We sell toys online, and I want a radio-controlled six-legged walker that carries our dart blaster. You do the walking base; the blaster and the 2.4 GHz handset are separate jobs. Kids of about eight up will run it on hard floors and rugs. It has to walk wherever the blaster points, and the blaster has to swing round as often as they like, a full turn in 6 seconds or less. A metre of floor in 30 seconds is fast enough. Plan on 100,000 a year. It's a middle-priced toy, so cost matters, but a cheap feel would hurt our ratings.

While walking it should stay within a 350 mm circle and 200 mm of height, with 45 mm under the body, and get over a 10 mm rug edge. Keep it under 650 g with cells. The blaster weighs 0.33 kg loaded and draws up to 1 A at 4.5 V from the base, so run the lot on 4.5 V from AA cells. It needs a round socket 16.4 mm across and 14 mm deep, with four sprung contacts at 2.54 mm pitch and two catches 9 mm down, plus a peg hole 8.4 mm across and 11 mm deep, 16.2 mm from the socket's axis. Add an on/off switch, a lamp and a 38 kHz infrared hit sensor, and leave somewhere on the legs to clip armour on later.

It ships fully built, by courier, and the customer only adds cells. Returns eat our margin, so it must live through a rough parcel trip and a 0.75 m fall off a table. Cells put in backwards mustn't kill it, nor must a child holding a leg while it walks. It has to pass EN 71 and EN 62115.

**Design reasoning**

**What the legs have to carry**

I set the base at 560 g. With the 0.33 kg blaster that makes 0.89 kg, or 8.7 N. Six legs walk as two sets of three, so a foot normally carries 2.9 N. On rough ground one foot may briefly take all 8.7 N, and I size the leg parts for that. The feet stand about 131 mm from the centre, so the edge of a three-foot stance lies about 65 mm out. Half a step takes up to 22 mm of that, and a blaster with its weight over the socket, 46 mm off centre, takes 46 × 0.33/0.89 = 17 mm, so there is room for both.

**Six legs from one moving carrier**

A servo at every joint would walk well, but it means at least twelve servos, too much for a middle-priced toy. A motor for each side, steering like a tank, needs only two. But turning then drags the standing feet round: 8.7 N × 0.5 friction × 131 mm is about 0.57 N m, and more on a rug.

I use one motor for all the legs. It moves a six-armed carrier round a vertical circle of 5 mm radius. Three legs (A) are held 27 mm inboard of their hip pins, so their feet go down when the carrier rises. The other three (B) are held 32 mm outboard of theirs, so their feet go up. One circle gives both halves of the gait.

Two carriers in opposite phase would allow six identical legs and save moulds. But both, with their sleeves and strokes, would have to share the 49 mm of height inside the cage. I accept two kinds of leg.

At the top of the stroke an A thigh tilts by 5/27, about 10.5°. Its knee, 71 mm out, drops 13 mm while the B knees rise about as much. The raised shins also lean out further, so a swinging foot clears the floor by about 30 mm.

**Walking where the blaster points**

The cranks hang from the head, on a turntable in the cage. Turning the head turns the plane of the carrier's circle, and so the direction of walking, while the legs keep their places round the cage. Cells, motors and boards all turn with the head. No wire crosses the turntable, so no slip ring is needed and there are no end stops.

Two parallel cranks carry the post, because on one crank it would swing. The carrier swivels on this post. Two 2.5 mm steel prongs under the carrier run in a slide block on a cross slide, so it can move every way but cannot turn with the head.

The turntable has to hold upward as well. With the B legs standing, each pushes its carrier arm up by 2.9 N × 103/32 = 9.3 N, 28 N in all. The head and blaster weigh only about 5 N. The acetal turntable is therefore trapped between the cage deck and a ring gear held by six screws.

**Two drives with shared gears**

Both drives use a 130-size motor and the same three first stages (8:34, 8:34, 8:36). Walking ends in 9:32, 289:1 in all. Turning ends in 9:107 on the ring gear, 966:1.

At 0.82 mN m and 13,300 rpm, with 60% getting through, walking has 0.82 × 289 × 0.6 = 0.14 N m at 46 rpm. Lifting the carried load takes about 29 N × 5 mm = 0.145 N m at its peak and less elsewhere. I estimate 0.13 N m root mean square with friction, and 0.27 N m at worst on carpet. The motor covers such peaks briefly.

Turning has 0.47 N m at 14 rpm, against about 0.1 N m of turntable friction.

Each drive has a slip clutch with six ramped dogs. For walking, 12 N × 6.2 mm × tan(40° + 11°) is 92 mN m, or 0.33 N m at the cranks. That lies above the carpet peak, and a blocked leg slips the clutch before it stalls the motor.

**Thighs, rods and knees**

A push rod in each thigh does two jobs. Its ball in the carrier lifts the thigh, and its sliding swings the shin. In A the rod joins the shin 25 mm above the knee axis, in B 30 mm below it, so the A feet move against the carrier and the B feet with it.

With all the weight on one B foot the ball carries 8.7 × 103/32 = 28 N. That bends the rod's round stem to about 26 MPa, so the rods are glass-filled nylon. Thighs and shins are ABS, for their looks and toughness. Hip frames are acetal, which runs well in the ABS cage and, in the B legs, on steel studs. Each shin has two windows for armour clips.

**Cells, wiring and socket**

Three AA cells lie side by side behind a door with two captive screws. Plastic shoulders keep a reversed cell off the plus plates, and the board blocks reversed supply as well. Plastic stops take a jolted cell before its contact leaf bends for good.

The supply passes a 3 A fuse. With both motors and the blaster at their limits the draw is 2.96 A. Keyed plugs join the leads to the board, which hangs under the lid with the switch and the infrared receiver. A small second board holds the blaster's sprung contacts.

**Moulding at 100,000 a year**

Every plastic part is injection moulded, with walls mostly of 1.6 to 1.8 mm and drafted faces. Hip pins, hip studs and clutch shafts are cold headed, and battery contacts are stamped.

Mating mouldings shrink unequally. Over the 45 mm between the turntable's locating spigots, a difference of 0.5% is already 0.22 mm. So the tub, lid, gearbox halves and turning cover are each located by one close hole; a slot sets the angle, and the other holes are 0.4 mm wider.

**Building and opening it**

The turntable goes into the cage, then the ring gear, head tub, turning train, walking gearbox and battery box. The lid stands on its left edge while its plugs go in, and six screws close it.

The A legs are built first. In a nest, the carrier is closed on the balls of all six rods, the B legs are built round theirs, and the whole set enters the cage from below. Pointed hip pegs find holes up to 1.7 mm off centre. The bottom plate closes the cage with six screws. For service, the lid comes off without touching the legs.

**Check against the brief**

- Circle of 350 mm: met, about 320 mm at full reach.
- Height of 200 mm: met, 161 mm standing and about 176 mm at the top of a step.
- 45 mm under the body: met, 57 mm standing and about 55 mm at the lowest.
- Mass under 650 g: met on the 560 g estimate.
- Blaster of 0.33 kg: running torque is close to the estimated need, so the cuffs' drag has to be worked out; to be tested on carpet with the hip cuffs on.
- A metre in 30 s: to be tested. By geometry the shortest steps, 27 and 32 mm, at 0.76 turns a second give 45 mm/s, but slip will take some of that.
- Full turn in 6 s: met at the running point, 4.4 s, without end stops.
- Rug edge of 10 mm: 30 mm of foot lift; grip to be tested.
- 4.5 V supply: 3 × 1.5 V in name; the cells' sag under both motors and the blaster's 1 A has to be measured.
- Blaster socket: met, 16.4 mm across and 14 mm deep, four contacts at 2.54 mm, catches 9 mm down; peg hole 8.4 × 11 mm, 16.2 mm away.
- Switch, lamp, hit sensor and armour clips: met, by a slide switch, a 3 mm LED, a 38 kHz receiver and two 5.6 × 6 mm windows in each shin.
- 2.4 GHz control: the radio isn't drawn yet; its place and range have to be settled with the handset.
- Reversed cells: guarded twice; to be tested.
- Held leg and 0.75 m fall: not met, as the toy's own weight on one leg already overloads the crank post; to be tested with a stronger one, and with rod stems sized for the fall, as standing on one foot alone takes them to 26 MPa.
- EN 71: not met, as the open hips can catch hair. The cuffs' shape and softness have to be worked out for about 13° of swing and 10.5° of tilt each way, then tested. Hip and knee gaps must be checked for fingers too.
- Parcel trip: not shown; it needs the stronger crank post and a box that holds the body, not the legs, before a drop test.
- EN 62115: to be tested.
- Cost: not costed; moulds, parts and assembly still need pricing.
- Feel: bob, play and gear noise to be judged on moulded samples.

There are weak spots. A feet step 27 mm in some directions and 43 mm in others, so feet scrub. The body bobs about 15 mm. The hips are open to hair and dust. A child lying beside the toy could get hair caught there, so before release each hip needs a soft cuff between cage and thigh, tried with a lock of hair; its drag adds to a walking torque that is already close. Moulded play leaves the small gears a contact ratio of only about 1.1.

The worst is the crank post. The whole weight on one foot, on rough ground or when the toy is lifted by it, puts 28 N × 63 mm = 1.8 N m of tilt into it. When it tips along the crank pins, the 9 × 3.6 mm foot of its web sees about 90 MPa, more than nylon 6 stands. The clutch gives no protection there. If a child holds both the body and a B foot, it slips only at 0.33 N m / 5 mm = 66 N on the ball, and 66 N × 63 mm is 4.2 N m of tilt. So before release the post needs a thicker web and journal, worked out together with the crank pins for that larger tilt and for the blow of a fall. That may widen the gearbox, and I test it first. None of these changes is in the model yet: it still has the thin post web and journal with the present crank pins and rod stems, and it has no hip cuffs.

design.py (build123d, millimetres) builds the pieces and their assembly, and ends with product, the parts list, where each made piece names the folder of its shop programs. Its other words: bodies: what moves as one, the first standing still; joins: how the copies of a body hold; joints: a tree, each at 0 in the pose drawn; loops: pins that close a linkage; couples: gears, screws, belts and cables; cables: drawn only; order: each copy with the way it comes from, and how far; show: about six seconds of the product at work; yearly: how many are made in a year; spec: the ratings, loads, sizes and flows of such a product; turn: leaves its place by turning; drives: what moves each axis; tools: tool points with their payload; balances: it walks, flies, swims or balances. Part 1 of 3:

FILE: design.py
"""Six-legged walking base of a radio-controlled toy.

One motor turns two parallel cranks in the head. They carry an upright post round a circle, and the post carries one
six-armed carrier. Its short arms hold the A legs inboard of their hips, its long arms the B legs outboard of theirs, so
the two tripods step half a cycle apart. A second motor turns the head, and with it the direction of the stride.
"""

from functools import cache
from math import acos, atan2, cos, degrees, hypot, radians, sin, sqrt, tan

from build123d import *


# ---------------------------------------------------------------- sizes common to all mouldings
WALL = 1.8
THIN = 1.6  # wall of small mouldings
RIB = 1.2
DRAFT = 1.0
FINE_DRAFT = 0.6  # ribs, bores and long cores
BOSS_DRAFT = 1.5
PLAY, CLOSE_PLAY, FINE_PLAY = 0.2, 0.15, 0.1  # running clearances on the diameter: legs, cranks and guides, small bores on steel
GRIP, PEG_GRIP, PLUG_GRIP = 0.08, 0.05, 0.05  # press fits on the diameter: in acetal, in ABS, and the friction lock of a plug
KNURL_GRIP = 0.02  # of steel in plastic; the knurl stands 0.05 proud of this and is not drawn
LEAD_IN = 0.3
LINE_W, LINE_DEPTH = 0.7, 0.3  # panel lines
SCREW_D, SCREW_HEAD_D, SCREW_HEAD_H = 2.6, 4.9, 2.1
CARRIER_SCREW, LONG_SCREW, SHORT_SCREW = 10, 8, 7
PILOT_D, CLEAR_D, BOSS_D, RECESS_D = 2.1, 2.9, 5.4, 5.4
SHRINK_ROOM = 0.4  # mouldings shrink unequally: a locating slot is so much longer than wide, and a hole that locates nothing so much wider

# ---------------------------------------------------------------- gait; body sizes are from hip level, on the main axis
THROW = 5
HIP_Z = 86.2  # hip level over the floor
HEADING = -16  # of the head against the cage; it walks toward its own +y
SWING_R = {"A": 36, "B": 31}  # upright hip axes
HIP_R = {"A": 41.5, "B": 31}  # level hip axes
BALL_R = {"A": 14.5, "B": 63}  # sockets of the carrier
LEG_ANGLES = {"A": (60, 180, 300), "B": (0, 120, 240)}
THIGH_RISE = {"A": 4.5, "B": 5.2}  # at mid stride
SHIN_LEAN = 12.3  # at mid stride
ROD_SLOPE = 14  # keeps a foot level through its stride

# ---------------------------------------------------------------- thigh: x outward from the hip axis, y up
KNEE = {"A": (70.4, -6.6), "B": (83.2, 17.3)}
THIGH_HALF = {"A": 9, "B": 11.3}
NOSE_HALF = {"A": 6.2, "B": 5.7}
THIGH_EDGE = 1.3
ROOT_OUTLINE = {
    "A": [(-6, 20.6), (3, 21.3, "arc"), (12.8, 17.3, 2), (48, 21.1), (48, 1.6), (39, -9.2), (17, -11.5, 2), (7, -19.3, "arc"), (-6, -19.6)],
    "B": [(-5, 4), (-0.5, 21.5), (8, 20, "arc"), (15.7, 14.7, 2), (60, 14.7), (60, -17.5), (-2, -17.5), (-5, -6)],
}
ROOT_ROOM = {  # open toward the carrier
    "A": [(-8, 18.2), (3, 19.7, "arc"), (12.3, 15.6, 3), (46, 19.3), (46, 1.7), (38.2, -7.7), (16.3, -10, 3), (6.5, -17.7, "arc"), (-8, -17.6)],
    "B": [(-8, 10), (-2, 19.8), (7.5, 18.4, "arc"), (15, 13.1, 3), (58, 13.1), (58, -15.9), (-8, -15.9)],
}
NOSE_OUTLINE = {
    "A": [(30, 18.9), (77, 24, 4), (77, -12.4, 5.8), (66.5, -12.4, 5), (58.5, -0.7, 1.5), (45, -1.7, 1.5), (38.8, -8.9), (30, -9.8)],
    "B": [(36, 14.4), (70.5, 14.4, 2), (78.5, 24, 6), (89.8, 24, 6.5), (89.8, 8), (88, -17.2, 1), (36, -17.2)],
}
THIGH_STEP = {"A": [(39.5, 26), (39.5, 16.5), (43, 12.5), (39.5, 3), (40.5, -14)], "B": [(48, 20), (48, 13), (51, 8), (51, -4), (56, -12.5), (55, -24)]}
THIGH_SCREWS = {"A": [(0.5, -12.5), (45, 4)], "B": [(54.5, 9.3)]}
THIGH_PEG_AT, THIGH_PEG = (5, 15.8), (3, 4)  # joins the halves of B at the root, between the hip frame's cheeks
THIGH_JOINT, THIGH_SEAT = 2.2, 3.8  # where the screw bosses meet, and where the heads bear, from the mid plane
THIGH_STUDS = {"A": [(15, -1.5), (23.5, -0.5)], "B": [(14, -4), (22.5, -4)]}
THIGH_LINES = {
    "A": [[(4, 14.6), (10.5, 13), (35, 15.4)], [(13, -9), (9.5, -3), (15.5, 10), (22, 11.4), (33, 1), (28, -8)], [(26, 12.5), (31.5, 10.5), (35.5, 5)],
          [(4, 5.5), (12, 5.5)], [(15, -1.5), (31.5, 0.5)], [(3, -17.8), (9, -16), (14.5, -10.8)],
          [(31.5, 10.5), (58, 13.1)], [(33.4, 7.9), (58, 10.3)], [(49, 5.3), (58, 6)], [(49, 3.15), (58, 3.85)], [(49, 1), (58, 1.7)]],
    "B": [[(10, 9.5), (19, 9.5), (31, -3), (26, -14)], [(23, 10.5), (41, 10.5)], [(51.5, 6.5), (28, 6.5), (33.5, 0.5), (55.5, 0.5), (61.5, 5.5), (70, 5.5)],
          [(36, 3.5), (53, 3.5)], [(33, -3), (66, -3)], [(70, -5.8), (38.5, -5.8), (37, -7.4), (38.5, -9), (56, -9)], [(33, -11.5), (47.5, -11.5)], [(14, -4), (22.5, -4)]],
}
NOSE_POINT = [(50, 1.08), (45, 0.7), (42.8, 2.7), (44.6, 4.95), (50, 5.38)]  # on the right of A; on the left a screw lies there
NOSE_RING = (72, 0, 4.5)  # centre and radius, on B only
GUIDE_REACH = 9  # of a guide rib above and below the rod's axis
GUIDES = {  # along the rod from its ball at mid stride, thickness, reach below; the outer rib of A stops short of a screw boss
    "A": [(23.5, THIN, GUIDE_REACH), (76, THIN, 7)],
    "B": [(17, 2.4, GUIDE_REACH), (38, THIN, GUIDE_REACH)],
}
RIVET_SLOT = {"A": (60, 15.3, 80, 20.6), "B": (78, -14.4, 92, -9.3)}
ROD_GATE = {"A": (73, 14, 80, 22), "B": (77, -16.2, 92, 5)}  # lets the rod's eye out of the nose
HIP_PIN_D, HIP_PIN_HEAD_D, HIP_PIN_HEAD_H = 3, 4, 0.6
HIP_BOSS_FACE = {"A": 5.6, "B": 7.5}  # inner end of the thigh's hip boss
KNEE_D, KNEE_END, KNEE_HUB_HALF = 4.5, 9.5, 6.7
KNEE_BORE, KNEE_BOSS_FACE, KNEE_TIP = 3.5, 2.8, 1.2  # a knee peg snaps in behind the thigh's boss
BARB_D, BARB_W, KNEE_SLIT = 4.2, 2, (1.3, 7.6)

# ---------------------------------------------------------------- push rod
BALL_D, BALL_CORE_D, STEM_D, STEM_L, STEM_FLARE = 7, 2.6, 2.9, 9, 5.5
ROD_T, ROD_H, EYE_R = 3.6, 7, 2.55
RIVET_D, RIVET_WALL, RIVET_HEAD_D = 2.5, 0.4, 4
EYE_SLOT, EYE_GAP = 1, 0.3  # the rivet moves on an arc; the eye fills the nose, so that it bears close to the shin's cheeks

# ---------------------------------------------------------------- shin: x outward and y up from the knee axis of A
SHIN_KNEE = {"A": (0, 0), "B": (2.5, 25)}
SHIN_RIVET = {"A": (0.8, 24.9), "B": (1.9, -4.6)}
SHIN_HALF, SHIN_ROOM_HALF, SHIN_CHAMFER, SHIN_RELIEF = 9.2, 7.2, 2.3, 0.9
FOOT_R = 2
SHIN_BACK = [(2.5, 37.5), (14.5, 37), (29.5, 28.5), (35.3, 12.5), (24.5, -39, "arc"), (3.9, -86.8)]
SHIN_BELLY = [(-3.9, -87, FOOT_R), (0.8, -64), (-0.5, -60), (1.5, -55), (1.9, -35, "arc"), (-1, -11)]
SHIN_CHEEK = {
    "A": [(-10.3, 1.5), (-9.3, 4), (-19, 12), (-20, 19), (-10, 26, "arc"), (2.5, 29.5)],
    "B": [(-1, -9.3), (-15.5, -4.5), (-16.5, 4), (-10.5, 13), (-10.5, 21), (-5.8, 27.8, "arc"), (2.5, 30.4)],
}
SHIN_ROOM = [(-25, 36.2), (14, 35.2), (28, 27.2), (33.2, 12.4), (22.4, -38.4, "arc"), (2.6, -84.8), (-25, -85.4)]
CREST, CREST_HALF = [(4, 33), (4, 41), (16, 40.5), (26.5, 34.3), (27.8, 28.5), (20, 28.5)], 4.3
CREST_ROOM = [(-25, 30), (-25, 40), (15.5, 38.8), (24.6, 33.3), (25.4, 28), (20, 25)]
CREST_SLIT = (4.5, 5.6, 31.3, 36.3)  # across from and to, up from and to
SHIN_DISC = {"A": (0, 18.5, 9.9), "B": (0.2, 19.3, 9.9)}
SHIN_DISH = (3.2, 0.5, 205, 190)  # round the disc: width, depth, from which angle and how far
SHIN_STRAP = [(-15.4, 1.1), (0.5, -1.9), (0.5, -7.5), (-14.9, -4)]  # raised, from the rivet of B to the tip of its cheek
SHIN_NOTCHES = (22.5, 18.3, 14.1)
SHIN_PANEL = [(6, 10), (6, -21), (3, -27), (3, -72)]  # across, up
SHIN_DIMPLE = [(4.3, -1), (2.6, -15.5)]
SHIN_WINDOWS, SHIN_WINDOW = (-52.3, -69), (5.6, 6)  # for clip-on armour
SHIN_POCKET = [(14, -14), (20, -7.8), (21, -21), (14, -25.3)]
SHIN_LINES = [[(14.5, -5.5), (9, -12), (9, -26), (12.3, -30), (10.8, -45), (3.6, -48)], [(3.8, -43), (10, -40)], [(3.7, -45.5), (9.8, -42.8)],
              [(10.8, -49), (13.3, -46.7), (15.6, -48.7)], [(12, -50.7), (13.3, -49.4), (14.8, -50.7)], [(3.6, -50.3), (8.3, -48.3)],
              [(7.7, -60), (4.4, -68.5)], [(3.4, -73), (0.2, -82)], [(3.3, -61), (2.5, -66)], [(10, -61.5), (7.5, -68)]]
SHIN_LOOPS = [[(8.7, -50.5), (11.8, -53), (11, -57.5), (7.7, -60), (5.5, -57), (6.4, -52.5)], [(4.4, -68.5), (5.2, -70.5), (3.4, -73), (2.2, -71)]]
CHEEK_LINES = {
    "A": [[(-11, 20), (-16, 20.3)], [(-14.5, 18.8), (-17.3, 16.3)], [(-12.8, 17.6), (-16.3, 14.3)], [(-11.8, 15.5), (-14.8, 12.7)], [(-10.8, 13.4), (-13.2, 11.2)],
          [(-8.8, 7.8), (-5, 4.8), (6.8, 4.8), (11.5, -4)], [(5.3, 0), (8, -4.7)], [(3.7, -3.8), (5.6, -7)]],
    "B": [[(-7.5, 4.3), (-4, 0.6)], [(-3.7, 4.3), (0.3, 0)], [(0.1, 4.3), (4.5, -0.4)], [(-10, 7.5), (-6, 5.7), (6.3, 5.7), (10.5, -1.5), (6.5, -8)]],
}
SHIN_BADGE = (20.3, 6, 6)  # ringed arrow that marks a B leg

# ---------------------------------------------------------------- hip frame: x outward from the swing axis, y up
HIP_TOP, HIP_BOTTOM, HIP_CHEEK, HIP_GAP = 24, -23, 2, 0.25
HIP_BACK, HIP_FRONT = -4.3, {"A": 7.8, "B": 8}
HIP_EAR = [(7.8, 8), (13, -1.5, 6), (6.8, -10.5)]  # on A only
HIP_SKIRT = [(HIP_BACK, -21), (-9, -17), (-9, 16), (HIP_BACK, 20)]  # on A only: closes the gap beside the cage's posts
PEG_D, PEG_SHOULDER_D, PEG_POINT, PEG_LEAD = 4, 6.6, 1, 0.6  # a pointed peg finds its hole from 1.7 off centre
PEG_TOP, PEG_BOTTOM = 27.6, -27.6

# ---------------------------------------------------------------- cage and bottom plate
DECK_Z, COLLAR_TOP, COLLAR_R, DECK_OPENING_R = 26, 34, 42.5, 25
POST_R, POST_D, POST_CORE_D, POST_SPIGOT = 37.3, 6.8, 4.3, 0.8
POST_ANGLES = range(30, 360, 60)
BASE_Z, BASE_R, BASE_CUP_Z = -23.4, 40.3, -28.4
SUMP = (19, 17, -27.3)  # half length, half width and floor, on which the slide block runs
RAIL_X, RAIL_HALF, RAIL_LIP = 22.5, 12, (1.35, 4)

# ---------------------------------------------------------------- carrier, cross slide and crank post
HUB_R, HUB_T, SLEEVE_TOP, JOURNAL_D, SLEEVE_D, SLEEVE_LEAD = 13, 2, 10.5, 7, 10.6, 0.6
ARM_W, ARM_H, SOCKET_R, SOCKET_MOUTH = 3.6, 4.6, 5.2, 50
ARM_BACK, KEEL_H = {1: [(SLEEVE_D / 2 - 0.5, SLEEVE_TOP), (13, 8.5), (28, 6.3)], -1: [(15, 8)]}, 6  # radius and depth of the long arms, above and below
CARRIER_SCREWS = [(13, a + 21) for a in LEG_ANGLES["B"]] + [(54, a) for a in LEG_ANGLES["B"]]  # radius, angle
CARRIER_SEAT, CARRIER_BOSS_D, SPIGOT_D, SPIGOT_H = 5.4, 7, 4.2, 0.8
PRONG_X, PRONG_Y, PRONG_D, PRONG_L, PRONG_TIP = 10.5, -4, 2.5, 20, -21  # two steel dowels
PRONGS = [(PRONG_X, PRONG_Y), (-PRONG_X, PRONG_Y)]
SLIDE_FOOT_T, SLIDE_FOOT_HALF, SLIDE_RIB_H = 1.5, 9, 7
RAIL_PLAY = 0.3  # of the cross slide, across its rails
BLOCK_TOP, BLOCK_LAND, BLOCK_WEB_TOP, BLOCK_HALF, BLOCK_TOE, BLOCK_FUNNEL = -11.8, -15, -15.5, 3, 1.5, 1
POST_T, POST_EYE_R, POST_COLLAR = 3.6, 3.8, (10, 1.5)
EYE_COLLAR_D, EYE_COLLAR_W = 6.2, 5.2  # the eyes bear on these collars, and so keep clear of the clutch's pinion
WASHER = (9, 3.2, 0.8)  # ISO 7093 M3

# ---------------------------------------------------------------- gears, the same in both drives
PRESSURE_ANGLE, SHIFT, BACKLASH = 20, 0.3, 0.12
FAST_MODULE, FAST_Z, CLUSTER_Z, CLUTCH_Z = 0.5, 8, 34, 36  # three stages from the motor to the clutch
SLOW_MODULE, PINION_Z, CRANK_Z, RING_Z = 0.6, 9, 32, 107  # from the clutch to the cranks, or to the ring gear
WHEEL_ZS = CLUTCH_Z, CLUSTER_Z, CLUSTER_Z
CRANK_STAGE = SLOW_MODULE * (PINION_Z + CRANK_Z) / 2
CRANK_SPREAD = 13 * 180 / (PINION_Z + CRANK_Z)  # a whole number of teeth lies between the two meshes, so both cranks keep one phase
CRANK_X, CLUTCH_Y = CRANK_STAGE * sin(radians(CRANK_SPREAD)), CRANK_STAGE * cos(radians(CRANK_SPREAD))
CRANK_HEIGHT, CRANK_T, CRANK_PIN_D, CRANK_JOURNAL_D, CRANK_JOURNAL_L = 27.5, 3.5, 4.6, 3.6, 3
WEB_R, WEB_T, CRANK_SEAT_D, CRANK_FLAT = 9.2, 3, 4, 1.2  # the flat on the pin's end keeps the two journals in line
SHAFT_D, SHAFT_STEP_D, GEAR_PIN_D, PIN_GRIP = 2, 2.4, 1.5, 0.05
SHAFT_BORE, GEAR_PIN_BORE, GEAR_PIN_SEAT, GEAR_PIN_SLIP = SHAFT_D + FINE_PLAY, GEAR_PIN_D + FINE_PLAY, GEAR_PIN_D - PIN_GRIP, GEAR_PIN_D + 0.03
GEAR_PIN_CAP, CAP_WALL = GEAR_PIN_D + CLOSE_PLAY, 0.6  # a pin is located by its foot; the cap only backs its free end
PINION_W, WHEEL_W, THRUST, THRUST_D, BEARING_D, END_PLAY = 3.7, 2, 0.2, 2.8, 4.2, 0.2
# levels along a train, from the free end of its output pinion
FLANGE_R, FLANGE_RIM, FLANGE_TOP, CLUTCH_W = 7.3, 0.8, 4.9, 2.5
DOGS, DOG_R, DOG_L, DOG_H, DOG_CREST, DOG_RAMP = 6, 6.2, 1.6, 0.6, 1, 40
SPRING_AT, SPRING_L, SPRING_D, SPRING_COILS, SHAFT_COLLAR = 6.2, 5.8, 3.7, 6, (4, 1.2)
SPRING_WIRE, SPRING_FREE = {"walk": 0.55, "turn": 0.45}, {"walk": 8.2, "turn": 8.7}
SECOND_AT, FIRST_AT, MOTOR_PINION_W, MOTOR_PINION_CAP = 4.7, 7.3, 7.8, (2.9, 0.9)
COVER_AT, MOTOR_AT, SHAFT_BOSS_TOP = 13.4, 15.1, 16.3
SHAFT_L = {"walk": 25, "turn": 17, "second": 14, "first": 10}
WALK_WAYS, TURN_WAYS = (88, 4, 115), (90, 140, 40)  # from each shaft to the next, toward the motor
TURN_PINION_ANGLE = 200
CRANK_PLANE = -2.8  # level of the post in the walking train
SPLIT_AT, CRANK_ROOM_R, CRANK_ROOM_BOTTOM, CRANK_ROOM_AT = 3.6, 10.6, -10, -8.7
GEAR_ROOM = [(-9.7, -3, 9.4), (9.7, -3, 9.4), (9.7, 9.1), (20.2, 9.1, 8), (20.2, 26, 4), (16.6, 30, 2), (16.6, 35.5, 1), (-4.1, 35.5, 1), (-4.1, 26.2), (-8.9, 22.5, 3), (-8.9, 14), (-9.7, 11)]
GEARBOX_PLATE = [(-22.5, -10), (22.5, -10), (22.5, 8.8), (29.4, 8.8), (29.4, 15.5), (22.5, 22), (22.5, 37.2, 3), (-11.6, 37.2, 3), (-11.6, 23), (-16, 19), (-23.6, 15.5), (-23.6, 8.8), (-22.5, 8.8)]
GEARBOX_SCREWS = [(-12.5, 17.8), (-8.3, 32.5), (19.6, 33.5)]
GEARBOX_LOCATORS = GEARBOX_SCREWS[2], GEARBOX_SCREWS[0]  # round hole, slot
FEET = {"right": [(12.3, 10.5), (12.3, -10.5)], "left": [(-12.3, 19.5), (-12.3, -25.3)]}  # in the head's plan
TABLE_LOCATORS, TABLE_BOSS_D = FEET["left"], 6  # round hole and slot, beside the turning train
FOOT_T, FOOT_HALF, GUSSET_H = 1.6, 4, 6.3
TABLE_R, TABLE_Z, TABLE_T, TABLE_RIB = 34.6, 28, 1.8, (1.4, 0.25)  # runs greased on a rib of this width and height
RING_AT, RING_W, RING_RIM_R, RING_R, RING_WEB_T, RING_BOSS_D = 29.9, 3.5, 34.5, 40.4, 1.7, 5.6
RACE_PLAY = 0.4  # on the diameter. The race is part of the ring gear, so no other play opens its mesh: the contact ratio stays over 1.1
RING_SCREWS = [(38, a + side * 19) for a in LEG_ANGLES["A"] for side in (1, -1)]
COVER_POSTS = [(-41, -5.5), (-20.5, 27), (-22, -26.8)]
COVER_LOCATORS = COVER_POSTS[1:]  # round hole, slot
COVER_OUTLINE = [(-18.7, -30, 2.5), (-18.7, -24), (-19.6, -23), (-19.6, 4), (-18.2, 6), (-18.2, 24), (-17, 25.5), (-17, 30.3, 2.5), (-24, 30.3, 2), (-36, 24, 2),
                 (-39.3, 17), (-39.3, 0), (-44.3, -2.5, 2), (-44.3, -8.5, 2), (-39, -16), (-25, -30, 2.5)]

# ---------------------------------------------------------------- motor, size 130
MOTOR_D, MOTOR_FLATS, MOTOR_L, MOTOR_CAP, MOTOR_SHAFT_L = 20.1, 15.1, 25, 5, 10
MOTOR_BOSS, MOTOR_REAR_BOSS, MOTOR_LUG = (6.15, 1.7), (10, 2.3), (8.5, 1.4)
CRADLE_L = 11

# ---------------------------------------------------------------- head: x to its right, y forward
HEAD_Z, HEAD_TOP, BEVEL_Z, BEVEL_X, CONE_R, CONE_SLOPE = 34.4, 75, 67, 47, 42.1, 0.75
FLOOR_TOP, LID_Z = HEAD_Z + WALL, HEAD_TOP - WALL
HEAD_R, FLAT_X, FLAT_HALF, SKIRT_X = 43.2, 50.8, 19, 46.2
FLAT_BEVEL = (48.3, 21.7)  # outer edge of the narrow facet at each end of a flat
HEAD_OUTLINE = [(32.2, -28.8), (FLAT_BEVEL[0], -FLAT_BEVEL[1]), (FLAT_X, -FLAT_HALF), (FLAT_X, FLAT_HALF), FLAT_BEVEL, (32.2, 28.8), (0, HEAD_R, "arc"), (-32.2, 28.8),
                (-FLAT_BEVEL[0], FLAT_BEVEL[1]), (-FLAT_X, FLAT_HALF), (-FLAT_X, -FLAT_HALF), (-FLAT_BEVEL[0], -FLAT_BEVEL[1]),
                (-42.8, -24.2), (-42.8, -35), (-33.3, -47.4, "arc"), (-17.9, -39.3), (0, -HEAD_R, "arc")]
FLOOR_OPENING = [(9, -22.9), (9, 22.9), (-8.4, 22.9), (-8.4, 14.2), (-11, 14.2), (-19.6, 11.7), (-19.6, -19.5), (-8.4, -19.5), (-8.4, -22.9)]
LID_SCREWS = [(-41.6, 19.3), (-41.6, -19.3), (43.3, 13.4), (43.3, -13.4), (0, 26.5), (0, -26.5)]
LID_LOCATORS = LID_SCREWS[5], LID_SCREWS[4]  # round hole beside the door, and slot, both on the centre line
LID_SEAT, LID_POST_TOP, LID_BOSS_D = 70.3, 68.6, RECESS_D + 2.1
SOCKET_AT, SOCKET_D, SOCKET_DEPTH, SOCKET_KEY = (-30, -35), 16.4, 14, (9.3, 2.2)  # takes the blaster's plug
SOCKET_CATCH = (7.6, 5, 66)  # two windows whose upper edges the plug's latches hook under: from the axis, width, level
SOCKET_TURN, SOCKET_BOARD_Z, SOCKET_SCREW_Y, SOCKET_WIRES_X = 49, 52.8, 5.4, 8.2  # the small board under it
STRIP_PITCH, STRIP_HOLE, PLUNGER = 2.54, 0.8, (1.07, 1.5)  # four sprung contacts stand out of the socket's floor
SOCKET_BOARD_OUTLINE = [(-5.6, -8, 3), (4, -8, 2), (10.2, -4.8, 1), (10.2, 4.8, 1), (4, 8, 2), (-5.6, 8, 3)]
PEG_HOLE_AT, PEG_HOLE_D, PEG_HOLE_DEPTH = (-14, -32.8), 8.4, 11  # takes the blaster's peg, so the plug goes in one way only
LID_RING_R, LID_DOTS, GRILLE = 27.8, (29.8, 0), (9, (29.3, 30.9, 32.5, 34.1))
LID_LINES = [[(25.8, 10.9), (35.5, 15.8), (39, 14.2)], [(25.8, -10.9), (35.5, -15.8), (39, -14.2)], [(45.5, 9.3), (40, 9.3), (37.5, 7), (37.5, -7), (40, -9.3), (45.5, -9.3)]]
LID_ARC = [(11.5, 35), (19, 31.5), (25.5, 26), (30, 20)]
LABEL = (32, 17, 0.2)  # recess for the label
FRONT_RINGS = [(0, 53, 8.3), (0, 53, 12.8), (-40.5, 55, 5.5)]
FRONT_LINES = [[(9.5, 42), (22, 42)], [(25, 53), (33.5, 53)], [(17.5, 36), (20, 39.3), (24, 39.3)]]
FRONT_BROW, FRONT_PANEL = [(-17, 68), (17, 68)], [(16, 49.5), (16, 59), (22, 64), (25, 64), (25, 47), (18.5, 47)]
FLANK_GROOVE = [(40.5, 46), (40.5, 69)]
FLAT_BARS, FLAT_BAR = (-12.3, 0, 12.3), [(2, 63.5), (3.7, 53.5), (2.4, 49.5)]
REAR_GROOVES, GROOVE_Z, GROOVE_W = (-10, -5, 0, 5), 62, 1.4  # they run up to the top
REAR_LINES = [[(-15.5, 59), (-11, 55), (-11, 44.5)], [(-40.5, 55.5), (-36.5, 52), (-21, 52)], [(-11, 53), (-4.5, 53)]]
SCOOPS, SCOOP_R, SCOOP_DEPTH = [(1.7, 53), (42.5, 53)], 5, 0.6  # round the ends of the door's tabs
ARCH = [(40.5, 59.5), (46.5, 59.5), (46.5, 64.5), (43.5, 66.3, "arc"), (40.5, 64.5)]  # sunk panel over the right screw
LAMP_SEAT, LAMP_D, LAMP_WELL_D = (-44.9, 12, 70.7), 3, 4.4
SENSOR_Y, SWITCH_Y = 0.5, -10.3
SENSOR_OPENING, SENSOR_PANE, SENSOR_DOME_R = [(5.6, 2.9), (6.8, -3.3)], [(5.6, 2.55), (6.65, -2.9)], 2.4
PANE_AT = (-SENSOR_Y, 0.55, -0.6)  # on the bevel
RECEIVER_X, RECEIVER_BODY, RECEIVER_LENS = -44.3, (7.5, 4, 4), (1.7, 1.3)  # its face; width, depth, height; radius and height of the lens

# ---------------------------------------------------------------- battery bay: its own x and y, turned against the head's
BAY_ANGLE, SEAM = 12, 0.15
DOOR_OUTLINE, DOOR_SILL = [(9.5, -25.5), (30, -25.5), (38.9, -23.3), (45, -52), (9.5, -52)], 38
DOOR_CORNER = [(28.5, 37.3), (34, 37.3), (34, 43), (32.2, 39.2, "arc")]  # taken off its lower right corner
DOOR_SCREWS, DOOR_TAB_R = [(-4.9, 53), (36, 53)], 4.2  # x and height
DOOR_SEATS, DOOR_TAB_T = (-40.6, -31.9), 1.7  # y at which each head bears
# Captive screws: the thread is driven once through the door's narrow hole, and the neck then slides in it
DOOR_SCREW_D, DOOR_SCREW_L, DOOR_NECK, DOOR_HOLE, DOOR_BOSS_D = 2.5, 6.5, (1.9, 4), 2.1, 6
INSERT_D, INSERT_L = 3.5, 3  # brass, M2.5, heat-set
DOOR_GROOVES = (6, 11, 16, 21)
DOOR_TOP_LINES = [[(x, -y) for x, y in LID_ARC[:3]], [(11.5, -31.5), (15.5, -27)]]
DOOR_LINES = [[(2, 57), (9, 57), (12, 53), (9, 49), (2, 49)], [(23.5, 60.5), (28.5, 66.5), (28.5, 44)]]
CELL_D, CELL_L, CELL_PITCH = 14.3, 50.3, 14.6  # IEC LR6 (AA): 14.5 x 50.5 at most
CELL_SINGLE = (12.2, 56.5)
CELL_UPPER, CELL_LOWER = ((CELL_SINGLE[0] + CELL_PITCH * sqrt(3) / 2, CELL_SINGLE[1] + side * CELL_PITCH / 2) for side in (1, -1))
RETURN_AT = (CELL_SINGLE[0], CELL_SINGLE[1] - CELL_PITCH)  # where the door hands the minus pole back to the box
CONTACT_T, CONTACT_H, CONTACT_BEND_R, PLATE_R, LEAF_TIP_BEND, LEAF_TIP = 0.2, 1.6, 1.2, 0.9, 35, 1.3
CONTACT_PLATE = {"bridge": (-3, 6.2, 9), "plus": (-3, 6, 9), "minus": (2.6, 6.5, 8)}  # tail, root of the leaf, width
LEAF = {"bridge": (7, 8, 10), "minus": (5, 10, 6)}  # width, rise as fitted, degrees more when free
STAKE_AT = {"bridge": (4.6, 3.2), "plus": (4.6, 3.2), "minus": (4.5, 2.2)}  # clear of a cell's pip, however the cell lies
STAKE_D, STAKE_HEAD, TAG_L, TAG_W, TAG_HOLE = 1.5, (2.6, 0.55), {"plus": 5.6, "minus": 4.2}, 3, 1.1
SHOULDER = (5, 6.2, 0.7)  # from, to, height over a plus plate: it and the stakes' heads hold a reversed cell's flat end off the metal
CELL_STOP = (4, 5, 0.6)  # ribs beside a leaf: from its middle, length, and how far behind the cell
DOOR_CONTACT_Y = -32
BOX_MOUTH = DOOR_CONTACT_Y + CONTACT_T + CONTACT_H
BOX_END = DOOR_CONTACT_Y + 2 * CONTACT_H + CELL_L
BOX_WALL, BOX_ROOM_R, BOX_CUSP, BOX_LUG = 1.2, 7.85, 4.2, (21, 26.6, 46)
POLE_MARKS, POLE_MARK = [(1.2, 54.5, False), (14.4, 45.7, False), (14.2, 67.6, True)], (3, 0.8)  # x, height, plus: the pole that shows at each mouth

# ---------------------------------------------------------------- board, in the head's plan
BOARD_Z, BOARD_T, BOARD_SCREW_D = 66, 1.2, 2.7
BOARD_OUTLINE = [(-46.6, -16), (-37.8, -16, 1), (-37.8, -24.3, 1), (-18.5, -24.3, 1), (-18.5, -19, 1), (5, -19, 1), (5, 14, 1), (-4.5, 14, 1), (-4.5, 36.3, 1), (-16.5, 36.3, 1),
                 (-16.5, 5.3, 1), (-46.6, 5.3, 1)]
BOARD_SCREWS = [(-35, 1.6), (-33.3, -15.2), (1.3, -15.2), (-10, 22)]
SWITCH_X, SWITCH_BODY, SWITCH_LEVER, SWITCH_TRAVEL = -44.05, (8.6, 4.4, 4.5), (2, 1.5, 4), 2
SWITCH_PINS, SWITCH_LEGS = (-2, 0, 2), (-4.1, 4.1)
SWITCH_HOLES = [(y, 0.9) for y in SWITCH_PINS] + [(y, 1.3) for y in SWITCH_LEGS]
# JST headers, top entry: pitch, body beyond the last pin, body behind and before the pins, height, height when mated, hole
HEADERS = {"PH": (2, 1.95, 1.7, 2.8, 6, 8, 0.75), "XH": (2.5, 2.45, 2.35, 3.4, 7, 9.8, 1)}
HEADER_TAIL, WIRE_HOLE = 3.4, 0.8
# all stand on the board's underside, so they lie open when the lid is raised: x, y, series, poles
SOCKETS = {"cells": (-10, 15.2, "XH", 2), "walk": (-22.5, -21.6, "PH", 2), "turn": (-10, 27.3, "PH", 2), "lamp": (-10, 32.9, "PH", 2), "blaster": (-32, -21.6, "PH", 4)}


# ================================================================ sketch and feature helpers
LOW = (Align.CENTER, Align.CENTER, Align.MIN)
CUT = Mode.SUBTRACT


def polar(length, angle, origin=(0, 0)):
    return origin[0] + length * cos(radians(angle)), origin[1] + length * sin(radians(angle))


def turned(point, angle, origin=(0, 0)):
    """The point turned about zero, then moved to origin."""
    return polar(hypot(*point), degrees(atan2(point[1], point[0])) + angle, origin)


def level(z):
    return Plane.XY.offset(z)


def outline(points, plane=Plane.XY, grow=0.0):
    """A closed sketch. (x, y, r) is a rounded corner, (x, y, "arc") a point on an arc between its neighbours."""
    if sum(a[0] * b[1] - a[1] * b[0] for a, b in zip(points, points[1:] + points[:1])) < 0:
        points = points[::-1]
    corners = [k for k, p in enumerate(points) if p[2:] != ("arc",)]
    with BuildSketch() as sketch:
        with BuildLine():
            for a, b in zip(corners, corners[1:] + corners[:1]):
                via = points[(a + 1) % len(points)]
                if via[2:] == ("arc",):
                    ThreePointArc(points[a][:2], via[:2], points[b][:2])
                else:
                    Line(points[a][:2], points[b][:2])
        make_face()
        for x, y, radius in (points[k] for k in corners if len(points[k]) == 3):
            fillet(sketch.vertices().sort_by_distance((x, y, 0))[0], radius)
        if grow:
            offset(amount=grow, kind=Kind.INTERSECTION)
    return plane * sketch.sketch


def window(x0, y0, x1, y1, plane=Plane.XY, radius=0):
    """A rectangle by two corners."""
    return outline([(*p, radius) if radius else p for p in ((x0, y0), (x1, y0), (x1, y1), (x0, y1))], plane)


def both_sides(half):
    """A symmetric outline from its right half."""
    return half + [(-p[0], *p[1:]) for p in half[::-1]]


def strokes(lines, plane=Plane.XY, rings=(), width=LINE_W, loops=()):
    """Panel lines along open polygons, round circles (x, y, r), and round closed polygons."""
    with BuildSketch() as sketch:
        for loop in loops:
            add(outline(loop, grow=width / 2))
            add(outline(loop, grow=-width / 2), mode=CUT)
        for line in lines:
            ways = [(Vector(b) - Vector(a)).normalized() for a, b in zip(line, line[1:])]
            mitres = [(a + b).cross(Vector(0, 0, 1)) * (width / 2 / (1 + a.dot(b))) for a, b in zip(ways[:1] + ways, ways + ways[-1:])]
            edge = [Vector(p) + m for p, m in zip(line, mitres)] + [Vector(p) - m for p, m in zip(line, mitres)][::-1]
            Polygon(*edge, align=None)
        for x, y, radius in rings:
            add(Pos(x, y) * Face(Wire.make_circle(radius + width / 2), [Wire.make_circle(radius - width / 2)]))
    return plane * sketch.sketch


def post(at, z0, z1, d, draft=FINE_DRAFT, mode=Mode.ADD, plane=Plane.XY):
    """A boss or a cored hole, d across at z0, that narrows by its draft toward z1."""
    height = abs(z1 - z0)
    with Locations(plane * Pos(*at, z0) * Rot(180 * (z1 < z0), 0, 0)):
        if draft:
            return Cone(d / 2, d / 2 - height * tan(radians(draft)), height, align=LOW, mode=mode)
        return Cylinder(d / 2, height, align=LOW, mode=mode)


def bore(at, z0, z1, d, lead=LEAD_IN, plane=Plane.XY, draft=0):
    """A cored hole from its mouth at z0, with a lead-in."""
    post(at, z0, z1, d, draft, CUT, plane)
    if lead:
        post(at, z0, z0 + (lead if z1 > z0 else -lead), d + 2 * lead, 45, CUT, plane)


def pilot(at, z0, z1, plane=Plane.XY):
    """A cored hole in which a screw forms its thread."""
    bore(at, z0, z1, PILOT_D + 0.05, plane=plane, draft=DRAFT if abs(z1 - z0) < 10 else FINE_DRAFT)


def pad(sketch, height, draft=DRAFT, mode=Mode.ADD, both=False):
    """An extrusion that narrows by its draft away from the sketch, with its corners kept sharp."""
    for h in (height, -height) if both else (height,):
        extrude(-sketch.face() if h > 0 else sketch.face(), -abs(h), taper=draft, mode=mode)


def slotted_bore(at, toward, z0, z1, d, lead=0):
    """A cored slot from its mouth at z0: it holds a spigot sideways, and lets it lie nearer to a point or further from it."""
    with BuildSketch(level(z0)) as slot:
        with Locations(at):
            SlotCenterToCenter(SHRINK_ROOM, d, rotation=degrees(atan2(toward[1] - at[1], toward[0] - at[0])))
    extrude(slot.sketch, z1 - z0, mode=CUT)
    if lead:
        depth = lead if z1 > z0 else -lead
        pad(Pos(0, 0, depth) * slot.sketch, -depth, -45, CUT)


def spigot_hole(at, locators, z0, z1, d, lead=0):
    """One of a pattern of holes for spigots: close at the first locator, a slot at the second, and wide elsewhere."""
    home, far = locators
    if at == far:
        slotted_bore(at, home, z0, z1, d, lead)
    else:
        bore(at, z0, z1, d if at == home else d + SHRINK_ROOM, lead)


def lathe(profile, mode=Mode.ADD, at=(0, 0)):
    """A revolve of (r, z) points about an upright axis."""
    return revolve(Pos(*at) * outline(profile, Plane.XZ), Axis((*at, 0), (0, 0, 1)), mode=mode)


def prism(sketch, depth):
    return extrude(sketch, depth, mode=Mode.PRIVATE)


def skin_cut(under, *tools):
    """Sinks the tools' outlines into a curved or stepped skin, down to the body `under` it."""
    with BuildPart() as relief:
        add(tools)
        add(under, mode=CUT)
    add(relief.part, mode=CUT)


# ================================================================ leg linkage
def ball_in_thigh(kind):
    """The ball's centre at mid stride, in the thigh's sketch."""
    return polar(BALL_R[kind] - HIP_R[kind], -THIGH_RISE[kind])


def rod_slope(kind):
    return ROD_SLOPE - THIGH_RISE[kind]


def knee_lever(kind):
    return tuple(r - k for r, k in zip(SHIN_RIVET[kind], SHIN_KNEE[kind]))


def rivet_in_rod(kind, knee_angle):
    """The rivet for an angle of the shin against the thigh, from the ball at mid stride and along the rod."""
    rivet, ball = turned(knee_lever(kind), knee_angle, KNEE[kind]), ball_in_thigh(kind)
    return turned((rivet[0] - ball[0], rivet[1] - ball[1]), -rod_slope(kind))


def rod_eye(kind):
    return rivet_in_rod(kind, SHIN_LEAN - THIGH_RISE[kind])


def leg_pose(kind, reach, across, up):
    """Swing, lift, rod travel and knee angle of a leg whose ball is moved so far from mid stride."""
    arm = BALL_R[kind] - SWING_R[kind] + reach
    way = 1 if arm > 0 else -1
    swing = degrees(atan2(way * across, way * arm))
    ball = way * hypot(arm, across) + SWING_R[kind] - HIP_R[kind], up
    along, off = turned(ball_in_thigh(kind), -rod_slope(kind))
    run = way * sqrt(hypot(*ball) ** 2 - off**2)
    lift = (degrees(atan2(ball[1], ball[0]) - atan2(off, run)) - rod_slope(kind) + 180) % 360 - 180
    lever = turned(knee_lever(kind), -rod_slope(kind))
    rest = SHIN_LEAN - THIGH_RISE[kind]
    side = 1 if lever[1] > 0 else -1
    knee = side * degrees(acos((turned(lever, rest)[0] + run - along) / hypot(*lever))) - degrees(atan2(lever[1], lever[0]))
    return swing, lift, run - along, knee


# ================================================================ thigh
def thigh_form(kind, inset):
    """Half the thigh's outer body; with an inset, the room inside it."""
    root, nose = THIGH_HALF[kind] - inset, NOSE_HALF[kind] - inset
    step = [(x - inset, y) for x, y in THIGH_STEP[kind]]
    with BuildPart() as wide:
        pad(outline(ROOT_ROOM[kind], grow=THIN - inset) if inset else outline(ROOT_OUTLINE[kind]), root)
        if not inset:
            fillet(wide.edges().group_by(Axis.Z)[-1].filter_by_position(Axis.X, 0, 47), THIGH_EDGE)
        beyond = [(110, step[-1][1]), (110, step[0][1])]
        extrude(outline(step + beyond), nose, mode=CUT)
        loft([outline(step + beyond, level(nose)), outline([(x - root + nose, y) for x, y in step] + beyond, level(root))], mode=CUT)
    with BuildPart() as form:
        pad(outline(NOSE_OUTLINE[kind], grow=-inset), nose)
        if not inset:
            fillet(form.edges().group_by(Axis.Z)[-1], THIGH_EDGE)
        add(wide.part)
    return form.part


@cache
def thigh_shell(kind):
    """What the left and the right half of a thigh share."""
    root, nose, knee = THIGH_HALF[kind], NOSE_HALF[kind], KNEE[kind]
    rod = Plane(Pos(*ball_in_thigh(kind)) * Rot(0, 0, rod_slope(kind)))
    room = thigh_form(kind, THIN)
    with BuildPart() as guides:
        for station, thick, below in GUIDES[kind]:
            pad(window(station - thick / 2, -below, station + thick / 2, GUIDE_REACH, rod.offset(root - 1)), 1 - root)
        add(room, mode=Mode.INTERSECT)
        extrude(window(0, -(ROD_H + PLAY) / 2, 100, (ROD_H + PLAY) / 2, rod), (ROD_T + PLAY) / 2, mode=CUT)
    with BuildPart() as shell:
        add(thigh_form(kind, 0))
        add(room, mode=CUT)
        pad(window(*ROD_GATE[kind]), nose - THIN, mode=CUT)
        add(guides.part)
        post((0, 0), root - 1, HIP_BOSS_FACE[kind], 6.6, BOSS_DRAFT)
        bore((0, 0), root, 0, HIP_PIN_D + PLAY if kind == "A" else HIP_PIN_D - KNURL_GRIP)
        post(knee, nose - 1, KNEE_BOSS_FACE, 6.9, BOSS_DRAFT)
        post(knee, nose - 1, KNEE_HUB_HALF, 8)
        bore(knee, KNEE_HUB_HALF, 0, KNEE_BORE, 0.2)
        extrude(window(*RIVET_SLOT[kind], radius=1.9), root, mode=CUT)
        skin_cut(thigh_form(kind, LINE_DEPTH), prism(strokes(THIGH_LINES[kind], level(root), [NOSE_RING] * (kind == "B")), nose - root - 2 * LINE_DEPTH))
        for stud in THIGH_STUDS[kind]:
            extrude(outline([polar(4, a, stud) for a in range(30, 360, 60)], level(root)), -LINE_DEPTH, mode=CUT)
            pad(outline([polar(3.3, a, stud) for a in range(30, 360, 60)], level(root - LINE_DEPTH)), LINE_DEPTH + 0.2, 30)
    return shell.part

def thigh_boss(kind, at, d, tie, end):
    """A boss from the side wall to the level `end`, and a tie where it stands close to the rim."""
    (x, y), in_nose = at, at[0] > THIGH_STEP[kind][0][0]
    if in_nose or kind == "B":
        with BuildPart() as rib:
            pad(window(x - tie / 2, y, x + tie / 2, y + (-8 if kind == "A" else 8), level(THIGH_HALF[kind])), max(end, 0) - THIGH_HALF[kind], BOSS_DRAFT)
            add(thigh_form(kind, THIN / 2), mode=Mode.INTERSECT)
        add(rib.part)
    post(at, end, (NOSE_HALF if in_nose else THIGH_HALF)[kind] - 1, d, -BOSS_DRAFT)


@cache
def thigh_right(kind):
    peg_d, peg_l = THIGH_PEG
    with BuildPart() as half:
        add(thigh_shell(kind))
        for screw in THIGH_SCREWS[kind]:
            thigh_boss(kind, screw, BOSS_D, 2.8, -THIGH_JOINT)
            pilot(screw, -THIGH_JOINT, LONG_SCREW - THIGH_SEAT + 0.5)
        if kind == "A":
            extrude(strokes([NOSE_POINT], level(NOSE_HALF[kind])), -LINE_DEPTH, mode=CUT)
        else:
            thigh_boss(kind, THIGH_PEG_AT, peg_d + 1, 1.6, 0)
            post(THIGH_PEG_AT, 0, LEAD_IN - peg_l, peg_d, 0)
            post(THIGH_PEG_AT, LEAD_IN - peg_l, -peg_l, peg_d, 45)
    return half.part


@cache
def thigh_left(kind):
    with BuildPart() as half:
        add(thigh_shell(kind))
        for screw in THIGH_SCREWS[kind]:
            thigh_boss(kind, screw, RECESS_D + 2 * RIB, 6.6, THIGH_JOINT - 1)
            post(screw, THIGH_JOINT, 0, BOSS_D + 0.1, -5, CUT)  # pilots the other half's boss
            post(screw, THIGH_SEAT, THIGH_HALF[kind], RECESS_D - 0.2, -BOSS_DRAFT, CUT)
            bore(screw, THIGH_SEAT, 0, CLEAR_D, 0)
        if kind == "B":
            thigh_boss(kind, THIGH_PEG_AT, BOSS_D, 1.6, 0)
            bore(THIGH_PEG_AT, 0, THIGH_HALF[kind] - THIN, THIGH_PEG[0] - PEG_GRIP)
        mirror(about=Plane.XY, mode=Mode.REPLACE)
    return half.part


def make_thigh_a_left():
    return thigh_left("A")


def make_thigh_a_right():
    return thigh_right("A")


def make_thigh_b_left():
    return thigh_left("B")


def make_thigh_b_right():
    return thigh_right("B")


# ================================================================ push rod
@cache
def rod(kind):
    (ex, ey), top = rod_eye(kind), ROD_H / 2
    slot_way = -1 if kind == "A" else 1
    if kind == "A":
        bar = [(STEM_L - 2, -top - 0.6), (STEM_L - 1, 0.4), (STEM_L + 4, top), (ex - 11, top), (ex, ey + EYE_R - 0.3), (ex, ey - EYE_R - EYE_SLOT + 0.3), (ex - 11, -top), (STEM_L + 4, -top)]
    else:
        bar = [(STEM_L - 2, -top - 0.6), (STEM_L - 1, 0.4), (STEM_L + 1.5, top), (ex - 2.5, top, 3), (ex + EYE_R - 0.3, ey), (ex - EYE_R + 0.3, ey), (ex - 7.8, -top), (STEM_L + 1.5, -top)]
    with BuildSketch() as eye:
        with Locations((ex, ey + slot_way * EYE_SLOT / 2)):
            SlotCenterToCenter(EYE_SLOT, 2 * EYE_R, rotation=90)
    with BuildSketch() as slot:
        with Locations((ex, ey + slot_way * EYE_SLOT / 2)):
            SlotCenterToCenter(EYE_SLOT + PLAY, RIVET_D + CLOSE_PLAY, rotation=90)
    with BuildPart() as part:
        extrude(outline(bar), ROD_T / 2, both=True)
        pad(eye.sketch, NOSE_HALF[kind] - THIN - EYE_GAP, FINE_DRAFT, both=True)
        extrude(slot.sketch, NOSE_HALF[kind], both=True, mode=CUT)
        Sphere(BALL_D / 2, rotation=(0, 0, 180))
        post((0, 0), 0, STEM_L, STEM_D, -STEM_FLARE, plane=Plane((0, 0, 0), z_dir=polar(1, -ROD_SLOPE)))
        for side in (1, -1):
            post((0, 0), side * BALL_D / 2, side * 0.6, BALL_CORE_D, mode=CUT)
    return part.part


def make_rod_a():
    return rod("A")


def make_rod_b():
    return rod("B")


# ================================================================ shin
def across_shin(x):
    """The plane square to the shin's x; its sketch runs across and up."""
    return Plane((x, 0, 0), x_dir=(0, 0, -1), z_dir=(1, 0, 0))


def shin_wedge(half):
    """A slab that narrows outward by the draft."""
    lean = 65 * tan(radians(FINE_DRAFT))
    return extrude(outline([(-25, -half), (40, lean - half), (40, half - lean), (-25, half)], Plane.XZ), 100, both=True, mode=Mode.INTERSECT)


@cache
def shin(kind):
    profile = SHIN_BACK + SHIN_BELLY + SHIN_CHEEK[kind]
    knee, rivet, (disc_x, disc_y, disc_r) = SHIN_KNEE[kind], SHIN_RIVET[kind], SHIN_DISC[kind]
    face, top, (dish_w, dish_depth, dish_from, dish_arc) = level(SHIN_HALF), SHIN_HALF + SHIN_RELIEF, SHIN_DISH
    mould_line = [(-25, 38.6), *SHIN_BACK[1:-1], (-2, -98), (-25, -98)]
    with BuildPart() as rooms:
        extrude(outline(SHIN_ROOM), SHIN_HALF, both=True)
        shin_wedge(SHIN_ROOM_HALF)
    with BuildPart() as crest:
        extrude(outline(CREST), SHIN_HALF, both=True)
        shin_wedge(CREST_HALF + 0.4)
    with BuildPart() as crest_room:
        extrude(outline(CREST_ROOM), SHIN_HALF, both=True)
        shin_wedge(CREST_HALF - RIB)
    with BuildPart() as sunk:  # panel and dimple of the outer face
        for shape, depth in ((SHIN_PANEL, 0.4), (SHIN_DIMPLE, 0.8)):
            with BuildPart():
                extrude(outline(both_sides(shape), across_shin(0)), 40)
                extrude(outline(mould_line, grow=-depth), SHIN_HALF, both=True, mode=CUT)
    with BuildPart() as part:
        extrude(outline(mould_line), SHIN_HALF - SHIN_CHAMFER)
        pad(outline(mould_line, level(SHIN_HALF - SHIN_CHAMFER)), SHIN_CHAMFER, 45)
        extrude(outline([(2.5, 45), (40, 45), (40, -86)] + profile[len(SHIN_BACK) - 1 :]), SHIN_HALF, mode=Mode.INTERSECT)
        for y in SHIN_NOTCHES:
            (x0, y0), (x1, y1) = SHIN_BACK[2:4]
            x = x0 + (x1 - x0) * (y - y0) / (y1 - y0)
            notch = [(x + 2, 3), (x - 0.6, 3), (x - 0.6, 6.5), (x - 3, 8.8), (x - 4.6, 8.8), (x - 4.6, 11), (x + 2, 11)]
            extrude(outline(notch, Plane.XZ.offset(-y)), 0.9, both=True, mode=CUT)
        dish = Plane(Pos(disc_x, disc_y, SHIN_HALF) * Rot(0, 0, dish_from) * Rot(90, 0, 0))
        revolve(outline([(disc_r - 1, -dish_depth), (disc_r, -dish_depth), (disc_r + dish_w, 0), (disc_r - 1, 0)], dish), Axis((disc_x, disc_y, 0), (0, 0, 1)), dish_arc, mode=CUT)
        post((disc_x, disc_y), SHIN_HALF - dish_depth, top, 2 * disc_r + dish_depth, 35)
        post(knee, SHIN_HALF, top + 0.4, 9, 25)
        post(rivet, SHIN_HALF, top, 7, 25)
        extrude(outline(SHIN_POCKET, face), -0.5, mode=CUT)
        extrude(strokes(SHIN_LINES + CHEEK_LINES[kind], face, loops=SHIN_LOOPS), -LINE_DEPTH, mode=CUT)
        if kind == "B":
            pad(outline(SHIN_STRAP, face), 0.5, 30)
            extrude(strokes([], face, [(*SHIN_BADGE[:2], SHIN_BADGE[2] - 0.5)], 1.1), 0.4)
            extrude(outline([polar(3.8, a, SHIN_BADGE[:2]) for a in (85, 205, 325)], face), 0.4)
        bore(knee, top + 0.4, 5, KNEE_D + 0.3)
        bore(rivet, top, 5, RIVET_D + 0.1, 0)
        mirror(about=Plane.XY)
        add(crest.part)
        add([rooms.part, crest_room.part, sunk.part], mode=CUT)
        for y in SHIN_WINDOWS:
            pad(window(-SHIN_WINDOW[0] / 2, y - SHIN_WINDOW[1] / 2, SHIN_WINDOW[0] / 2, y + SHIN_WINDOW[1] / 2, across_shin(26), 0.6), -22, mode=CUT)
        for side in (1, -1):
            extrude(window(side * CREST_SLIT[0], CREST_SLIT[2], side * CREST_SLIT[1], CREST_SLIT[3], across_shin(14)), 14, mode=CUT)
    return part.part


def make_shin_a():
    return shin("A")


def make_shin_b():
    return shin("B")


# ================================================================ hip frame and leg pins
def hip_half(kind):
    return THIGH_HALF[kind] + HIP_GAP + HIP_CHEEK


def hip_pin_at(kind):
    return HIP_R[kind] - SWING_R[kind], 0


def hip_window(kind):
    inside, back = hip_half(kind) - HIP_CHEEK, HIP_SKIRT[1][0] if kind == "A" else HIP_BACK
    return window(-inside, HIP_BOTTOM + WALL, inside, HIP_TOP - WALL, across_shin(back), 0.8)


@cache
def hip(kind):
    front, half = HIP_FRONT[kind], hip_half(kind)
    edge = HIP_EAR + [(HIP_EAR[-1][0], HIP_BOTTOM)] if kind == "A" else [(front, HIP_BOTTOM)]
    upright = Plane((0, 0, 0), z_dir=(0, 1, 0))
    with BuildPart() as part:
        pad(outline([(HIP_BACK, HIP_BOTTOM), *HIP_SKIRT * (kind == "A"), (HIP_BACK, HIP_TOP), (front, HIP_TOP), *edge]), half, FINE_DRAFT, both=True)
        pad(hip_window(kind), 25, -FINE_DRAFT, CUT)
        for frame, way, end in ((HIP_TOP, 1, PEG_TOP), (HIP_BOTTOM, -1, PEG_BOTTOM)):
            post((0, 0), frame - way, frame + way * PLAY, PEG_SHOULDER_D, 0, plane=upright)
            post((0, 0), frame, end - way * PEG_POINT, PEG_D, 0, plane=upright)
            post((0, 0), end - way * PEG_POINT, end, PEG_D, 45, plane=upright)
        for side in (1, -1):
            bore(hip_pin_at(kind), side * half, 0, HIP_PIN_D - KNURL_GRIP if kind == "A" else HIP_PIN_HEAD_D + PLAY)
    return part.part


def make_hip_a():
    return hip("A")


def make_hip_b():
    return hip("B")


def pin_seat(kind):
    """The level of the pin's shoulder. A takes one pin right through, knurled in the hip frame's cheek. B takes a stud from each side, as the
    carrier's arm passes between them: its shank is knurled in the thigh's boss, and its long head runs in the cheek."""
    return hip_half(kind) if kind == "A" else THIGH_HALF[kind]


def pin_profile(kind):
    r, head, top = HIP_PIN_D / 2, HIP_PIN_HEAD_D / 2, hip_half(kind) + HIP_PIN_HEAD_H - pin_seat(kind)
    length = pin_seat(kind) + (hip_half(kind) if kind == "A" else -HIP_BOSS_FACE[kind])
    return [(0, -length), (r - LEAD_IN, -length), (r, LEAD_IN - length), (r, 0), (head, 0), (head, top - 0.2), (head - 0.2, top), (0, top)]


@cache
def make_hip_pin():
    with BuildPart() as part:
        lathe(pin_profile("A"))
    return part.part


@cache
def make_hip_stud():
    with BuildPart() as part:
        lathe(pin_profile("B"))
    return part.part


@cache
def make_knee_peg():
    head, shank, catch, (slit_w, slit_end) = KNEE_D / 2, KNEE_BORE / 2 - 0.05, KNEE_BOSS_FACE - 0.1, KNEE_SLIT
    with BuildPart() as part:  # a piece of its own, so that the shin needn't be sprung over it
        lathe([(0, KNEE_TIP), (shank - 0.3, KNEE_TIP), (BARB_D / 2, catch - 0.3), (BARB_D / 2, catch), (0, catch)])
        Box(2 * BARB_D, BARB_W, KNEE_END, align=LOW, mode=Mode.INTERSECT)
        lathe([(0, catch), (shank, catch), (shank, KNEE_HUB_HALF), (head, KNEE_HUB_HALF), (head, KNEE_END - 0.4), (head - 0.4, KNEE_END), (0, KNEE_END)])
        extrude(window(-slit_w / 2, 0, slit_w / 2, slit_end, Plane.XZ, 0.5), KNEE_D, both=True, mode=CUT)
    return part.part


@cache
def make_knee_rivet():
    grip, r, head = SHIN_HALF + SHIN_RELIEF, RIVET_D / 2, RIVET_HEAD_D / 2
    with BuildPart() as part:  # DIN 7340, drawn as set
        lathe([(r - RIVET_WALL, 0), (r, 0), (r, grip), (head, grip), (head, grip + RIVET_WALL), (r - RIVET_WALL, grip + RIVET_WALL, 0.4)])
        mirror(about=Plane.XY)
    return part.part


# ================================================================ cage and bottom plate
def hip_axes():
    return [polar(SWING_R[kind], angle) for kind in "AB" for angle in LEG_ANGLES[kind]]


@cache
def make_cage():
    (rib_w, rib_h), rim = TABLE_RIB, COLLAR_R - WALL
    track, floor = TABLE_Z - 0.05, TABLE_Z - 0.05 - rib_h
    with BuildPart() as part:
        lathe([(DECK_OPENING_R, DECK_Z), (COLLAR_R, DECK_Z), (COLLAR_R - 0.15, COLLAR_TOP, 0.8), (rim + 0.1 + LEAD_IN, COLLAR_TOP), (rim + 0.1, COLLAR_TOP - LEAD_IN), (rim, floor),
               (DECK_OPENING_R + rib_w + rib_h, floor), (DECK_OPENING_R + rib_w, track), (DECK_OPENING_R, track)])
        for angle in POST_ANGLES:
            at = polar(POST_R, angle)
            post(at, DECK_Z, BASE_Z - POST_SPIGOT, POST_D)
            post(at, RING_AT, BASE_Z + LONG_SCREW + 0.5, POST_CORE_D, 0.55, CUT)
            pilot(at, BASE_Z - POST_SPIGOT, BASE_Z + LONG_SCREW - 1)
        for screw in RING_SCREWS:
            post(polar(*screw), RING_AT, HIP_TOP + 0.6, RING_BOSS_D, 0)
            bore(polar(*screw), RING_AT, HIP_TOP, PILOT_D)
        for at in hip_axes():
            post(at, DECK_Z, HIP_TOP + 2 * PLAY, PEG_SHOULDER_D, 0)
            bore(at, HIP_TOP + 2 * PLAY, RING_AT, PEG_D + PLAY, PEG_LEAD)
    return part.part


BASE_SEAT = BASE_Z - POST_SPIGOT - THIN


@cache
def make_bottom_plate():
    under, (sump_x, sump_y, sump_z), (lip, lip_half) = BASE_Z - WALL, SUMP, RAIL_LIP
    lip_z = BASE_Z + SLIDE_FOOT_T + 0.3
    with BuildPart() as part:
        post((0, 0), BASE_Z, under, 2 * BASE_R, 0)
        pad(window(-sump_x - THIN, -sump_y - THIN, sump_x + THIN, sump_y + THIN, level(under), 3), sump_z - THIN - under)
        pad(window(-sump_x, -sump_y, sump_x, sump_y, level(BASE_Z), 1.5), sump_z - BASE_Z, mode=CUT)
        for angle in POST_ANGLES:
            at = polar(POST_R, angle)
            post(at, BASE_Z, BASE_CUP_Z, RECESS_D + 2.4)
            for side in (1, -1):
                pad(window(POST_R - 5, side * 4.9, POST_R + 2.3, side * 6.1, Plane(Pos(0, 0, under) * Rot(0, 0, angle))), BASE_CUP_Z - under)
            post(at, BASE_CUP_Z, BASE_SEAT, RECESS_D, mode=CUT)
            bore(at, BASE_Z, BASE_Z - POST_SPIGOT, POST_D - 0.9, 0.4)
            bore(at, BASE_Z, BASE_SEAT, CLEAR_D, 0)
        for at in hip_axes():
            post(at, under, PEG_BOTTOM, PEG_SHOULDER_D, 0)
            bore(at, BASE_Z, PEG_BOTTOM, PEG_D + PLAY, PEG_LEAD)
        for side in (1, -1):  # rails of the cross slide, each with a lip over a window
            extrude(window(side * RAIL_X, -RAIL_HALF, side * (RAIL_X + 1.4), RAIL_HALF, level(BASE_Z)), 3)
            extrude(window(side * (RAIL_X - lip), -lip_half, side * RAIL_X, lip_half, level(lip_z)), BASE_Z + 3 - lip_z)
            pad(window(side * (RAIL_X - lip - 0.15), -lip_half - 0.15, side * RAIL_X, lip_half + 0.15, level(BASE_Z)), -6, -FINE_DRAFT, CUT)
    return part.part


SLOT_REACH = PRONG_X + BLOCK_HALF + THROW + 0.4
